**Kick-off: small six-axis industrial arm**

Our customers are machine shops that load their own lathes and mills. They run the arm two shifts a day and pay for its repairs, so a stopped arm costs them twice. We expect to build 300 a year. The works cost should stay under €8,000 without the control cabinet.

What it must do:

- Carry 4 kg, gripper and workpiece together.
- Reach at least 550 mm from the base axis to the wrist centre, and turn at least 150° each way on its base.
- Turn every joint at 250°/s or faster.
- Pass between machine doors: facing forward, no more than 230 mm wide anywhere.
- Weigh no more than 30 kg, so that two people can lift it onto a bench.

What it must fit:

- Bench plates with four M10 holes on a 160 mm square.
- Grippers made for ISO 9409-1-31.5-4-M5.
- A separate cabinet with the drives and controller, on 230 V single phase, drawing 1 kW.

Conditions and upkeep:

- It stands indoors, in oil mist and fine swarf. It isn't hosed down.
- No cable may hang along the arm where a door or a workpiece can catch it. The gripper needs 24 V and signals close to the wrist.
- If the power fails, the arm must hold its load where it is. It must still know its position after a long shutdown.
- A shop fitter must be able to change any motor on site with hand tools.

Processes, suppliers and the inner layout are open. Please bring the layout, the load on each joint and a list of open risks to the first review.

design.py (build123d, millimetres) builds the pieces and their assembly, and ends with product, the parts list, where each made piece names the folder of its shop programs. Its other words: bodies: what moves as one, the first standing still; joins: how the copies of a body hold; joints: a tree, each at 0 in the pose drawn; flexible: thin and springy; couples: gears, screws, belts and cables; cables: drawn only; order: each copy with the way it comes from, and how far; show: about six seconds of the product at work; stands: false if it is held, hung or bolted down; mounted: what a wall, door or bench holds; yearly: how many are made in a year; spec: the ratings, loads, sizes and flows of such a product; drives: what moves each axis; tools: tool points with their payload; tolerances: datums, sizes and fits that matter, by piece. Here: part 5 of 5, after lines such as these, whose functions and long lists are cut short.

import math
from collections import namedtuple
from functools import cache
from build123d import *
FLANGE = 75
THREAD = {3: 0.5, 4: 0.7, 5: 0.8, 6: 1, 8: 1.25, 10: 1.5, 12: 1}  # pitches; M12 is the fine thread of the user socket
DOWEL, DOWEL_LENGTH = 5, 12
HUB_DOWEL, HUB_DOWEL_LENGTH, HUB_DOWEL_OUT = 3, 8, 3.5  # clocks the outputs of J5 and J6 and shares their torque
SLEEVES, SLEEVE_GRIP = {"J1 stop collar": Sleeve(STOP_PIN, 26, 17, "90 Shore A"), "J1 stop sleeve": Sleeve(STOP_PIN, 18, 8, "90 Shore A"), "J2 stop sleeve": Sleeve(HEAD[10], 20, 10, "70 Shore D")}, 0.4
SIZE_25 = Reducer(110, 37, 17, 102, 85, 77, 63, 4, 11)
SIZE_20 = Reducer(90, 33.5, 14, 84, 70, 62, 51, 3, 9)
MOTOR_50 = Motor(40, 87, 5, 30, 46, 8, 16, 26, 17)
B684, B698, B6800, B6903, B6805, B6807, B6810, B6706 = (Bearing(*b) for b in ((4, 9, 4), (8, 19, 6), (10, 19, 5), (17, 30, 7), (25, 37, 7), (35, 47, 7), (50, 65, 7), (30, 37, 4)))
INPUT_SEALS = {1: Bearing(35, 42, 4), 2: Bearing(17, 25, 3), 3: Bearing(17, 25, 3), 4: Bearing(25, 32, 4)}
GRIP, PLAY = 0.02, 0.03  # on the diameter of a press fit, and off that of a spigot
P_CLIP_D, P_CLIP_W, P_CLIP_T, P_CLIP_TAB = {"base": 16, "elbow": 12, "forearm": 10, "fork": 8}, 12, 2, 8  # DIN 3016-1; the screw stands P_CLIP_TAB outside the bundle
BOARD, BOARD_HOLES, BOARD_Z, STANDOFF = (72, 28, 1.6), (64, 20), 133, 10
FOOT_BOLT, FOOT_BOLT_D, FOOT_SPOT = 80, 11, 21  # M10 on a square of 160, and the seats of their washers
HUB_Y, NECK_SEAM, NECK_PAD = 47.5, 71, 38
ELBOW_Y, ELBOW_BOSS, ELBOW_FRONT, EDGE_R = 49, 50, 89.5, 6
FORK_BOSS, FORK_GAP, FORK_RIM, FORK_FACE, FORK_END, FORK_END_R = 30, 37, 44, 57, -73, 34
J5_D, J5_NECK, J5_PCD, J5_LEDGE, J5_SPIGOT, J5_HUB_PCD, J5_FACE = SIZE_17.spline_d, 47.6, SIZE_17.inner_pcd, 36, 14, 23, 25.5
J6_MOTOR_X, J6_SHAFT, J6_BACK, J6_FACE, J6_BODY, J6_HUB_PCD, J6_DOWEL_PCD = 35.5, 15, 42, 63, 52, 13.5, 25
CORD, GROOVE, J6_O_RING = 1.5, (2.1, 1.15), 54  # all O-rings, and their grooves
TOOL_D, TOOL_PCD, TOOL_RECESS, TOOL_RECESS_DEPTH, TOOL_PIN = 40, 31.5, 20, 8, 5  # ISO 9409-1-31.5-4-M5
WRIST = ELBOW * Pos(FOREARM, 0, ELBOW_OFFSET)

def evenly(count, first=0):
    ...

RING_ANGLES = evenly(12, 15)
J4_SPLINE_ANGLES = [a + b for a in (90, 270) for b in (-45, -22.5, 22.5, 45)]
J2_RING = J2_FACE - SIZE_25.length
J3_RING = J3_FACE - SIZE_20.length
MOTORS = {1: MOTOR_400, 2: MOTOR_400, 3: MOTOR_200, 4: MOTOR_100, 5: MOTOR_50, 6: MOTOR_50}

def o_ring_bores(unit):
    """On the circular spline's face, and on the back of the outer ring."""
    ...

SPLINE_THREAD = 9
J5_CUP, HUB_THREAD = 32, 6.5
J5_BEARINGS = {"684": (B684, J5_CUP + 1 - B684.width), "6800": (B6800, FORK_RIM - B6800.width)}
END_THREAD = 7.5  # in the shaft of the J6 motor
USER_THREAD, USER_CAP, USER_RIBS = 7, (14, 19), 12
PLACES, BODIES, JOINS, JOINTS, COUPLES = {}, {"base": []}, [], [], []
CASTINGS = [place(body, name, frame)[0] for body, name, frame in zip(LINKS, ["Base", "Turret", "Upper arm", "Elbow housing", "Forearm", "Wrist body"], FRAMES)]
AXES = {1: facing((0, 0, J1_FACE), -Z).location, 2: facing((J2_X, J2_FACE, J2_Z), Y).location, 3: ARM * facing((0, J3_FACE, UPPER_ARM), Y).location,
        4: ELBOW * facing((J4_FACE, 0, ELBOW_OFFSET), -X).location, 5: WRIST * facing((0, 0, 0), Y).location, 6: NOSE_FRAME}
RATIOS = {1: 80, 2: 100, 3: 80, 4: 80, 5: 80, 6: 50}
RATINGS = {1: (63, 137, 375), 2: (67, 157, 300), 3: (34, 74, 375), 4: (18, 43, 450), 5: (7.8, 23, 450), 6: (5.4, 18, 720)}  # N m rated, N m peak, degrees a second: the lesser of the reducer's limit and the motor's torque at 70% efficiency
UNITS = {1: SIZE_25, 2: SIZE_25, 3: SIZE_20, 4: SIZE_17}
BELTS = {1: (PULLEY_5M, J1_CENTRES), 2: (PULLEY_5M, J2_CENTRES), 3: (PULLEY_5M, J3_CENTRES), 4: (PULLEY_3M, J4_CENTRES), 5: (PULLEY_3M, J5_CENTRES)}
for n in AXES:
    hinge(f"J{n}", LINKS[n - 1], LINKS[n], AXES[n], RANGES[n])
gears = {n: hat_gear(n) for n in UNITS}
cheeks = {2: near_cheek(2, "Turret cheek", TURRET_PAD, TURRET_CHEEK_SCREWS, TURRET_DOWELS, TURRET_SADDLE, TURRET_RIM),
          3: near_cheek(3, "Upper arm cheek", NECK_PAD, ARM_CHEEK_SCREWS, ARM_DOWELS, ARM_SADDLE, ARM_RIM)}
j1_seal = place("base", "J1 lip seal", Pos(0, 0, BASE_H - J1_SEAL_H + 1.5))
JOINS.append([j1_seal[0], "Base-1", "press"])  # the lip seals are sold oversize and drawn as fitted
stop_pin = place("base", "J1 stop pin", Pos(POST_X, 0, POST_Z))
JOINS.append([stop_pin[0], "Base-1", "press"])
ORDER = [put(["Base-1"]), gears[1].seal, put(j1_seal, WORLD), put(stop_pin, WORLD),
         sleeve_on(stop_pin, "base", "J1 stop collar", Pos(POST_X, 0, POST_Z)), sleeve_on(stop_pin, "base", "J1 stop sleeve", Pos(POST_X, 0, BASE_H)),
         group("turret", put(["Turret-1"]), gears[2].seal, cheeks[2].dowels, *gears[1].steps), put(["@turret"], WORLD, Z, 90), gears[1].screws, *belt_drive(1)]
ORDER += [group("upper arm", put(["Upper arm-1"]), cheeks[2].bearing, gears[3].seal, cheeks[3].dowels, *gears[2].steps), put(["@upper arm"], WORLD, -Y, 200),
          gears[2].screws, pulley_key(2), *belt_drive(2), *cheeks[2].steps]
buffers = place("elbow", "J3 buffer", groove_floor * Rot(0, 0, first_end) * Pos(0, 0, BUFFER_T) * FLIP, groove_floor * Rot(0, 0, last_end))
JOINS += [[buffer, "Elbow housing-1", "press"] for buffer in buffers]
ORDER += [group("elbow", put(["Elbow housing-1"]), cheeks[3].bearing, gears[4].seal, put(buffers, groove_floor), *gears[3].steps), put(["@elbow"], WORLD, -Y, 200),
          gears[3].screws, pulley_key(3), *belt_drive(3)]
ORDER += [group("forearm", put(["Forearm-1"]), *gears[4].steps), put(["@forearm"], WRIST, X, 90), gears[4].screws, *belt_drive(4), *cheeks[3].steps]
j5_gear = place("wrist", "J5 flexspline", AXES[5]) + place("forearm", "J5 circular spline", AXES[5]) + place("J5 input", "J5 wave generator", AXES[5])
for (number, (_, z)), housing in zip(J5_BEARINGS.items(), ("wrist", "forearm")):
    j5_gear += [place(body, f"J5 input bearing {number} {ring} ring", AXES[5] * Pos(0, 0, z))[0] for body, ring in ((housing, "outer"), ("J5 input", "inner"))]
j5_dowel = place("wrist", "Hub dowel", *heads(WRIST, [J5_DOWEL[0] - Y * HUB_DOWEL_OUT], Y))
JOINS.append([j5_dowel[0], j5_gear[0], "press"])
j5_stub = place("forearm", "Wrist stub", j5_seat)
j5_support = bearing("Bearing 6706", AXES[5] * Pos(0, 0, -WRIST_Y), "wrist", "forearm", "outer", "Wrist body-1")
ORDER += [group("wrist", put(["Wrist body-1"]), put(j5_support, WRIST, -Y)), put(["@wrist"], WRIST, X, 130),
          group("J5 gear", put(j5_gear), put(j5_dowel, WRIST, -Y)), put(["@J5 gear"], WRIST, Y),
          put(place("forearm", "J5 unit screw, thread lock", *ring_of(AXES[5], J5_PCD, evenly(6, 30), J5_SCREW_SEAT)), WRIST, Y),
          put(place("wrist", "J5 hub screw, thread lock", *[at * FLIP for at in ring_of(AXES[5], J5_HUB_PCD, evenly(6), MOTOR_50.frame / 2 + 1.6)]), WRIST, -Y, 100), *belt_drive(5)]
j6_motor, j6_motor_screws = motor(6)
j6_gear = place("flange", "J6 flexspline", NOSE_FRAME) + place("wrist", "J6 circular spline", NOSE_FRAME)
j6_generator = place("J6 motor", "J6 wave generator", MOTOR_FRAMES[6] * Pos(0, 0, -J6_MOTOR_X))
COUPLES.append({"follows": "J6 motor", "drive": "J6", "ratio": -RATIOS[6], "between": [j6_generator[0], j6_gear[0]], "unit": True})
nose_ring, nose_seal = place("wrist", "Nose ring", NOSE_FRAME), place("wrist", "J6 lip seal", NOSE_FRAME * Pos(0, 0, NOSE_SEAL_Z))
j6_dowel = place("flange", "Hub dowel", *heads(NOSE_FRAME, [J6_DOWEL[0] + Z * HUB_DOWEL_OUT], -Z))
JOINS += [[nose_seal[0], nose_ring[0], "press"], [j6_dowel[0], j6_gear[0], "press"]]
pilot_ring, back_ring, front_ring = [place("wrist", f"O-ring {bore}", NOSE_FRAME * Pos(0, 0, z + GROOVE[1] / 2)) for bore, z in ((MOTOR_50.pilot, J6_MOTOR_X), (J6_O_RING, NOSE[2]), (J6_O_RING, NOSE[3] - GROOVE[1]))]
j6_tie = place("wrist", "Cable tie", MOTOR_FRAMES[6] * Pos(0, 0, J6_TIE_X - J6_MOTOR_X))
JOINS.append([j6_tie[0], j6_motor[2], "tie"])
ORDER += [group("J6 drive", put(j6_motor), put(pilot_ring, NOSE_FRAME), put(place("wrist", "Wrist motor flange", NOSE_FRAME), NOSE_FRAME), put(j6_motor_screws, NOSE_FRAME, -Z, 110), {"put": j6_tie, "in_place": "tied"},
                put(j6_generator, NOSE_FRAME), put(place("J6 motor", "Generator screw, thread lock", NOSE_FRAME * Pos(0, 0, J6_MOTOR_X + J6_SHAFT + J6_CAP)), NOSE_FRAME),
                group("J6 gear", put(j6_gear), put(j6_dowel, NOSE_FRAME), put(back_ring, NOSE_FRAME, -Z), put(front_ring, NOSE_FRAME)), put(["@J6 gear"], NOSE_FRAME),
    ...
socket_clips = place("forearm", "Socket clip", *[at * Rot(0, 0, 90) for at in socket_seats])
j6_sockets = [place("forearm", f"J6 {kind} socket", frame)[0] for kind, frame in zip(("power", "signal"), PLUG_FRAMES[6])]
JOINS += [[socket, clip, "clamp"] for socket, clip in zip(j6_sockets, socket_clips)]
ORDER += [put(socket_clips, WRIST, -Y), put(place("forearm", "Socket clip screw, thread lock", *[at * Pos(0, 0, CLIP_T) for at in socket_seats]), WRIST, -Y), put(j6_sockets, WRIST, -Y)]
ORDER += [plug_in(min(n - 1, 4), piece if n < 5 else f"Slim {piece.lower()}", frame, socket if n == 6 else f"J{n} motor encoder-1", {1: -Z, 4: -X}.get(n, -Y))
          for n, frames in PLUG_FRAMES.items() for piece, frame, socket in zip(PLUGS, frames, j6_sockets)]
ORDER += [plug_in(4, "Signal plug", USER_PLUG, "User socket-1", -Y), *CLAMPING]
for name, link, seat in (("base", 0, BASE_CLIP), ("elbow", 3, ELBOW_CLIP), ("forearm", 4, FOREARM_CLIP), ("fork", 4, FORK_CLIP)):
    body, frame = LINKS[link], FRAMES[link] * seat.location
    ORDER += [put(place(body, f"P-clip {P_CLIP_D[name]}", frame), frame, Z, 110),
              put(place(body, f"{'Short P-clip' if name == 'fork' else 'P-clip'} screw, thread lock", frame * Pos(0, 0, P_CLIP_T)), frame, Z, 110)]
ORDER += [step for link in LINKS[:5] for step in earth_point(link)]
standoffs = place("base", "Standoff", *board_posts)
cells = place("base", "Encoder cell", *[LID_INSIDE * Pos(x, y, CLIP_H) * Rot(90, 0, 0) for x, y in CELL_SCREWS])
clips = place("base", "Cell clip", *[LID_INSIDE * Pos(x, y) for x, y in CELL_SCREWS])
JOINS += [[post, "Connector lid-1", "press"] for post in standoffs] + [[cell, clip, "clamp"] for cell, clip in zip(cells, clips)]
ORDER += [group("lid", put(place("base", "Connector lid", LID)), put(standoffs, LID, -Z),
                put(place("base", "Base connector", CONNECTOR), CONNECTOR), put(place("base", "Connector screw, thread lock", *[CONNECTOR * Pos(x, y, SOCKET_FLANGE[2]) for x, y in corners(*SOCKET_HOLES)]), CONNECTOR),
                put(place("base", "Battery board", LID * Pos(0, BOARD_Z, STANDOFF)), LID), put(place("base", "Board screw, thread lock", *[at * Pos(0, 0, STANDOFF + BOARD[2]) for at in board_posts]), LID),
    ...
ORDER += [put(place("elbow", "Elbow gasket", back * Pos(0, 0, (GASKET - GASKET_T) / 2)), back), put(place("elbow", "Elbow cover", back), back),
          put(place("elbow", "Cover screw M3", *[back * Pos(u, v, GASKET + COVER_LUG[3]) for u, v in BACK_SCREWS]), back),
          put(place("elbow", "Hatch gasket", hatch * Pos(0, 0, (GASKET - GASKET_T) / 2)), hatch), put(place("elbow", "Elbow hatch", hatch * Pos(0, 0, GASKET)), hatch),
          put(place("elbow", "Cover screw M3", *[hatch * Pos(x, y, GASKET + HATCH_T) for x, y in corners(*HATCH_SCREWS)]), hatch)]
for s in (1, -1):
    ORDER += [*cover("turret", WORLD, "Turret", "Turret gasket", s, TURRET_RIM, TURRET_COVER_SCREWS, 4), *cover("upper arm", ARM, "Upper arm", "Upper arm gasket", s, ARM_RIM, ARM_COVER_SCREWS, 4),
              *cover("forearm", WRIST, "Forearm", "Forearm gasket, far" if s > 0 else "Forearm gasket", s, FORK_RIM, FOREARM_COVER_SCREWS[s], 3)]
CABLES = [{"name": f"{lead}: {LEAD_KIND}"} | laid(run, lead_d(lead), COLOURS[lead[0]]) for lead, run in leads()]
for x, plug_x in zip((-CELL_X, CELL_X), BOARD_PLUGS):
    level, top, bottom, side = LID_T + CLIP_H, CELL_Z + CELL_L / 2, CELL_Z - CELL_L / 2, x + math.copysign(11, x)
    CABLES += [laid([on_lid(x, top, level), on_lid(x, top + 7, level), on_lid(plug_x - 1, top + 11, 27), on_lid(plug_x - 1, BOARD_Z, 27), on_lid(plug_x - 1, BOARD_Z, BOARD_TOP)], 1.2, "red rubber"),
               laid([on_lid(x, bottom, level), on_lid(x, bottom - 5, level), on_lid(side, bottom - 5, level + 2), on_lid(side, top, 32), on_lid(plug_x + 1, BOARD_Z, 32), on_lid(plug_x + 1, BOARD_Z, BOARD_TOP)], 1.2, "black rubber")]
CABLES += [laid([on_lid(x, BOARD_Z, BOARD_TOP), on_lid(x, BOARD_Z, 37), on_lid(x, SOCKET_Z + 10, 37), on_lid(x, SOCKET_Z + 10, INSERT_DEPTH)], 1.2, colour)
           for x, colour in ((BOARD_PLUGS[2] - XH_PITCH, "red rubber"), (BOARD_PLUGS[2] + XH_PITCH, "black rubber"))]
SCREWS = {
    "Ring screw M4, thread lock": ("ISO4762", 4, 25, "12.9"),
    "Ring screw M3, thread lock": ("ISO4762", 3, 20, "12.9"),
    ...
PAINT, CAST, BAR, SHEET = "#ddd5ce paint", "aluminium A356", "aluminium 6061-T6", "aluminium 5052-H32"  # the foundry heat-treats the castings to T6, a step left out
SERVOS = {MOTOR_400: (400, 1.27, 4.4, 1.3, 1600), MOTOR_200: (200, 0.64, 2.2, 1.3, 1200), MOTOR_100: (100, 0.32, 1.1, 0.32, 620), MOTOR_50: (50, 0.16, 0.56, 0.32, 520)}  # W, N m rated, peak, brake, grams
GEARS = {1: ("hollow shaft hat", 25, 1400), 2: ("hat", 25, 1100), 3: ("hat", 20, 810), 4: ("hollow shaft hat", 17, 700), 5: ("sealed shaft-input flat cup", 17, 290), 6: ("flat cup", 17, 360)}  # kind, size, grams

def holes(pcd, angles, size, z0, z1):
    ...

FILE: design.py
def drive_units(n):
    """The bought pieces of an axis: servo motor, reducer and belt."""
    watts, rated, peak, brake, grams = SERVOS[MOTORS[n]]
    servo = f"AC servo motor {watts} W, 200 V, {rated} N m rated, {peak} N m peak, 6000 rpm, with 24 V holding brake {brake} N m and 23-bit absolute encoder, keyed shaft" + (", oil seal and flying leads" if n == 6 else "")
    out = {f"J{n} motor {part}": {"bought": servo, "finish": finish, "grams": round(share * grams)}
           for part, finish, share in (("stator", "black paint", 0.5), ("rotor", "steel", 0.2), ("brake", "dark grey paint", 0.25), ("encoder", "red plastic", 0.05))}
    kind, size, grams = GEARS[n]
    ring = 0.4 if n in UNITS else 0.22
    gear = f"strain wave reducer size {size}, {RATIOS[n]}:1, {kind} unit with crossed roller bearing"
    out |= {f"J{n} {part}": {"bought": gear, "material": "alloy steel 42CrMo4", "finish": finish, "grams": round(share * grams)}
            for part, finish, share in (("flexspline", "blackened steel", ring), ("circular spline", PAINT if n == 6 else "steel", 0.82 - ring), ("wave generator", "steel", 0.18))}
    if n in UNITS:
        out[f"J{n} circular spline"]["threads"] = holes(UNITS[n].inner_pcd, J4_SPLINE_ANGLES if n == 4 else RING_ANGLES, UNITS[n].screw, 0, -SPLINE_THREAD)
    else:
        out[f"J{n} flexspline"]["threads"] = holes(J5_HUB_PCD, evenly(6), 3, J5_FACE, J5_FACE + HUB_THREAD) if n == 5 else holes(J6_HUB_PCD, evenly(6), 3, J6_FACE, J6_FACE - HUB_THREAD)
    if n == 5:
        out["J5 circular spline"]["threads"] = holes(J5_PCD, [0], 3, FORK_RIM, J5_LEDGE)
        out |= {f"J5 input bearing {number} {ring} ring": {"bought": gear, "material": "bearing steel 100Cr6", "finish": "steel"} for number in J5_BEARINGS for ring in ("outer", "inner")}
    if n == 6:
        out["J6 motor rotor"]["threads"] = holes(0, [0], 3, J6_SHAFT, J6_SHAFT - END_THREAD)
    if n in BELTS:
        p, centres = BELTS[n]
        out[f"J{n} belt"] = {"bought": f"timing belt HTD {p.pitch}M, {2 * centres + p.pitch * p.teeth:.0f} long, {p.belt} wide", "material": "rubber CR", "finish": "black rubber"}
    return out


BEARINGS = {"698": "BEARING 698", "6800": "BEARING 6800", "6903": "sealed ball bearing 6903, 17 x 30 x 7", "6805": "sealed ball bearing 6805, 25 x 37 x 7", "6807": "sealed ball bearing 6807, 35 x 47 x 7",
            "6810": "sealed ball bearing 6810 C3, 50 x 65 x 7", "6706": "sealed ball bearing 6706, 30 x 37 x 4"}

product = {
    "name": "SR4B six-axis industrial robot arm",
    "yearly": 300,
    "pieces": {
        "Base": {"folder": "base", "material": CAST, "finish": PAINT},
        "Turret": {"folder": "turret", "material": CAST, "finish": PAINT},
        "Turret cheek": {"folder": "turret_cheek", "material": CAST, "finish": PAINT},
        "Upper arm": {"folder": "upper_arm", "material": CAST, "finish": PAINT},
        "Upper arm cheek": {"folder": "upper_arm_cheek", "material": CAST, "finish": PAINT},
        "Elbow housing": {"folder": "elbow_housing", "material": CAST, "finish": PAINT},
        "Elbow cover": {"folder": "elbow_cover", "material": CAST, "finish": PAINT},
        "Forearm": {"folder": "forearm", "material": CAST, "finish": PAINT},
        "Wrist body": {"folder": "wrist_body", "material": CAST, "finish": PAINT},
        "Turret cover, near": {"folder": "turret_cover_near", "material": CAST, "finish": PAINT},
        "Turret cover, far": {"folder": "turret_cover_far", "material": CAST, "finish": PAINT},
        "Upper arm cover, near": {"folder": "upper_arm_cover_near", "material": CAST, "finish": PAINT},
        "Upper arm cover, far": {"folder": "upper_arm_cover_far", "material": CAST, "finish": PAINT},
        "Forearm cover, near": {"folder": "forearm_cover_near", "material": CAST, "finish": PAINT},
        "Forearm cover, far": {"folder": "forearm_cover_far", "material": CAST, "finish": PAINT},
        "Turret gasket": {"folder": "turret_gasket", "material": "rubber NBR", "finish": "light grey rubber"},
        "Upper arm gasket": {"folder": "upper_arm_gasket", "material": "rubber NBR", "finish": "light grey rubber"},
        "Forearm gasket": {"folder": "forearm_gasket", "material": "rubber NBR", "finish": "light grey rubber"},
        "Forearm gasket, far": {"folder": "forearm_gasket_far", "material": "rubber NBR", "finish": "light grey rubber"},
        "Elbow gasket": {"folder": "elbow_gasket", "material": "rubber NBR", "finish": "light grey rubber"},
        "Lid gasket": {"folder": "lid_gasket", "material": "rubber NBR", "finish": "light grey rubber"},
        "Bottom gasket": {"folder": "bottom_gasket", "material": "rubber NBR", "finish": "light grey rubber"},
        "Hatch gasket": {"folder": "hatch_gasket", "material": "rubber NBR", "finish": "light grey rubber"},
        "Connector lid": {"folder": "connector_lid", "material": "steel DC01", "finish": PAINT},
        "Bottom plate": {"folder": "bottom_plate", "material": SHEET, "finish": "aluminium"},
        "Elbow hatch": {"folder": "elbow_hatch", "material": SHEET, "finish": PAINT},
        "J1 motor plate": {"folder": "j1_motor_plate", "material": "mild steel S235", "finish": "zinc steel"},
        "J2 motor plate": {"folder": "j2_motor_plate", "material": "mild steel S235", "finish": "zinc steel"},
        "J3 motor plate": {"folder": "j3_motor_plate", "material": "mild steel S235", "finish": "zinc steel"},
        "J4 motor plate": {"folder": "j4_motor_plate", "material": "mild steel S235", "finish": "zinc steel"},
        "J5 motor plate": {"folder": "j5_motor_plate", "material": "mild steel S235", "finish": "zinc steel"},
        "Harness clamp": {"folder": "harness_clamp", "material": "steel DC01", "finish": "zinc steel"},
        "Battery board": {"folder": "battery_board", "material": "FR4", "finish": "green plastic"},
        "Support stub": {"folder": "support_stub", "material": BAR, "finish": "aluminium"},
        "Wrist stub": {"folder": "wrist_stub", "material": BAR, "finish": "aluminium"},
        "J1 cable tube": {"folder": "j1_cable_tube", "material": BAR, "finish": "aluminium"},
        "J4 cable tube": {"folder": "j4_cable_tube", "material": BAR, "finish": "aluminium"},
        "J2 input shaft": {"folder": "j2_input_shaft", "material": "alloy steel 42CrMo4", "finish": "blackened steel"},
        "J3 input shaft": {"folder": "j3_input_shaft", "material": "alloy steel 42CrMo4", "finish": "blackened steel"},
        "Pulley 5M": {"folder": "pulley_5m", "material": BAR, "finish": "aluminium"},
        "Hollow pulley 5M": {"folder": "hollow_pulley_5m", "material": BAR, "finish": "aluminium"},
        "Pulley 3M": {"folder": "pulley_3m", "material": BAR, "finish": "aluminium"},
        "Hollow pulley 3M": {"folder": "hollow_pulley_3m", "material": BAR, "finish": "aluminium"},
        "Wrist motor flange": {"folder": "wrist_motor_flange", "material": BAR, "finish": PAINT},
        "Nose ring": {"folder": "nose_ring", "material": BAR, "finish": PAINT},
        "Tool flange": {"folder": "tool_flange", "material": "steel C45", "finish": "blackened steel"},
        "J1 stop pin": {"folder": "j1_stop_pin", "material": "steel C45", "finish": "zinc steel"},
        "J3 buffer": {"folder": "j3_buffer", "material": "TPE", "finish": "light grey rubber"},
        "J1 lip seal": {"bought": "thin-section rotary shaft lip seal 110 x 118 x 6", "material": "rubber NBR", "finish": "black rubber", "grams": 14},
        "J6 lip seal": {"bought": "rotary shaft lip seal 40 x 47 x 4", "material": "rubber NBR", "finish": "black rubber", "grams": 3},
        "Pulley key": {"bought": "parallel key DIN 6885 A 5 x 5 x 10", "material": "steel C45", "finish": "steel"},
        "J2 gear key": {"bought": "parallel key DIN 6885 A 4 x 4 x 10", "material": "steel C45", "finish": "steel"},
        "J3 gear key": {"bought": "parallel key DIN 6885 A 3 x 3 x 10", "material": "steel C45", "finish": "steel"},
        "Clamp sleeve, turret": {"bought": "slit rubber cable insert for 12 leads of 4 mm, 12 long", "material": "rubber EPDM", "finish": "black rubber", "grams": 2},
        "Clamp sleeve, upper arm": {"bought": "slit rubber cable insert for 10 leads of 4 mm, 12 long", "material": "rubber EPDM", "finish": "black rubber", "grams": 2},
        "Power plug": {"bought": "angled motor plug, keyed and latching, 6 poles, 250 V 10 A", "material": "PA6", "finish": "black plastic", "grams": 4},
        "Signal plug": {"bought": "angled signal plug, keyed and latching, 8 poles, screened, 30 V 2 A", "material": "PA6", "finish": "black plastic", "grams": 4},
        "Slim power plug": {"bought": "round push-pull plug 9.5 mm, keyed and latching, 6 poles, 250 V 3 A", "material": "PA6", "finish": "black plastic", "grams": 4},
        "Slim signal plug": {"bought": "round push-pull plug 9.5 mm, keyed and latching, 6 poles, screened, 30 V 2 A", "material": "PA6", "finish": "black plastic", "grams": 4},
        "J6 power socket": {"bought": "round push-pull cable socket 10 mm, keyed, 6 poles, 250 V 3 A", "material": "PA6", "finish": "black plastic", "grams": 4},
        "J6 signal socket": {"bought": "round push-pull cable socket 10 mm, keyed, 6 poles, screened, 30 V 2 A", "material": "PA6", "finish": "black plastic", "grams": 4},
        "Socket clip": {"bought": "spring clip for round parts of 10 mm", "material": "spring steel", "finish": "nickel", "flexible": True},
        "Cable tie": {"bought": "coated stainless cable tie 4.6 x 200", "material": "stainless steel 304", "finish": "black plastic"},
        "Ring terminal": {"bought": "crimp ring terminal DIN 46234 4-2.5", "material": "copper", "finish": "tin"},
        "Toothed washer": {"bought": "toothed lock washer DIN 6798 A 4.3", "material": "spring steel", "finish": "zinc steel"},
        "Dowel": {"bought": f"ISO2338 {DOWEL}x{DOWEL_LENGTH}"},
        "Hub dowel": {"bought": f"ISO2338 {HUB_DOWEL}x{HUB_DOWEL_LENGTH}"},
        "Standoff": {"bought": f"STANDOFF M3x{STANDOFF}"},
        "Base connector": {"bought": "heavy-duty bulkhead connector, keyed, 72 poles, 250 V 10 A", "material": "aluminium A380", "finish": PAINT, "grams": 210},
        "User socket": {"bought": "M12 panel feed-through socket with screw cap, 8 poles, 30 V 2 A", "material": "brass C360", "finish": "nickel", "grams": 20, "threads": [{"male": True, "d": 12, "pitch": THREAD[12], "from": [0, 0, 0], "to": [0, 0, -USER_THREAD]}]},
        "Encoder cell": {"bought": "primary lithium thionyl chloride cell ER14250, 3.6 V 1.2 Ah, with lead and keyed plug", "finish": "blue plastic", "grams": 10},
        "Cell clip": {"bought": "spring clip for cells of 14.5 mm", "material": "spring steel", "finish": "nickel", "flexible": True},
        **{name: piece for n in AXES for name, piece in drive_units(n).items()},
        **{f"Bearing {number} {ring} ring": {"bought": name, "material": "bearing steel 100Cr6", "finish": "steel"} for number, name in BEARINGS.items() for ring in ("outer", "inner")},
        **{f"O-ring {bore}": {"bought": f"ORING {bore}x{CORD}", "material": "rubber NBR"} for bore in (J6_O_RING, MOTOR_50.pilot, *[bore for unit in UNITS.values() for bore in o_ring_bores(unit)])},
        **{f"Input seal {s.bore}": {"bought": f"rotary shaft lip seal {s.bore} x {s.d} x {s.width}, FKM", "material": "rubber FKM", "finish": "brown rubber"} for s in INPUT_SEALS.values()},
        **{name: {"bought": f"polyurethane buffer sleeve {s.on - SLEEVE_GRIP:g} x {s.d} x {s.length}, {s.shore}", "material": "TPE", "finish": "light grey rubber"} for name, s in SLEEVES.items()},
        **{f"P-clip {d}": {"bought": f"rubber-lined P-clip DIN 3016-1, {d} x {P_CLIP_W}", "material": "steel DC01", "finish": "zinc steel", "grams": d // 2} for d in P_CLIP_D.values()},
        **{name: {"bought": " ".join([f"{standard} M{size}x{length}", *grade]), "finish": "blackened steel" if grade else "zinc steel"} for name, (standard, size, length, *grade) in SCREWS.items()},
    },
    "bodies": BODIES,
    "joins": JOINS,
    "joints": JOINTS,
    "couples": COUPLES,
    "drives": [{"joint": f"J{n}", "by": [f"J{n} motor stator-1", f"J{n} motor rotor-1"], "rated": rated, "peak": peak, "speed": speed, "brake": True} for n, (rated, peak, speed) in RATINGS.items()],
    "tools": [{"on": "Tool flange-1", "at": list((WRIST * Pos(FLANGE, 0, 0)).position), "payload_kg": 4}],
    "cables": CABLES,
    "order": ORDER,
    "show": [
        {"move": {"J1": 50, "J2": 70, "J3": 10, "J5": 40}, "seconds": 1.3},
        {"move": {"J6": 180}, "seconds": 0.6},
        {"move": {"J1": 0, "J2": 20, "J3": -15, "J4": 90, "J5": -60}, "seconds": 1.2},
        {"move": {"J1": -125, "J2": 75, "J3": 5, "J4": 0, "J5": 40, "J6": -190}, "seconds": 1.7},
        {"move": {"J1": 0, "J2": 0, "J3": 0, "J5": 0, "J6": 0}, "seconds": 1.5},
    ],
    "tolerances": {"Tool flange": {"features": [{"at": [TOOL_D / 2, 0, FLANGE - 3], "size": "h8", "ra": 0.4}, {"at": [TOOL_RECESS / 2, 0, FLANGE - 3], "size": "H7"}]},
                   # The support bearing's seat runs true to the reducer's.
                   **{name: {"datums": [[unit.outer_pcd / 2, ring, 0], [0, ring + 5, -unit.d / 2]], "features": [{"at": [B6810.d / 2 - GRIP / 2, B6810.width / 2 - face, 0], "size": "H7", "position": 0.05}]}
                      for name, unit, ring, face in (("Upper arm", SIZE_25, J2_RING, HUB_Y), ("Elbow housing", SIZE_20, J3_RING, ELBOW_BOSS))}},
    "stands": False,
    "mounted": ["Base-1"],
    "spec": {
        "grams": 25000,
        "volts": 230,  # and watts: what the cabinet takes from the mains
        "watts": 1000,
        "mates": [["Base-1", f"holes {2 * FOOT_BOLT}"], ["Tool flange-1", f"PCD {TOOL_PCD}"]],
    },
}
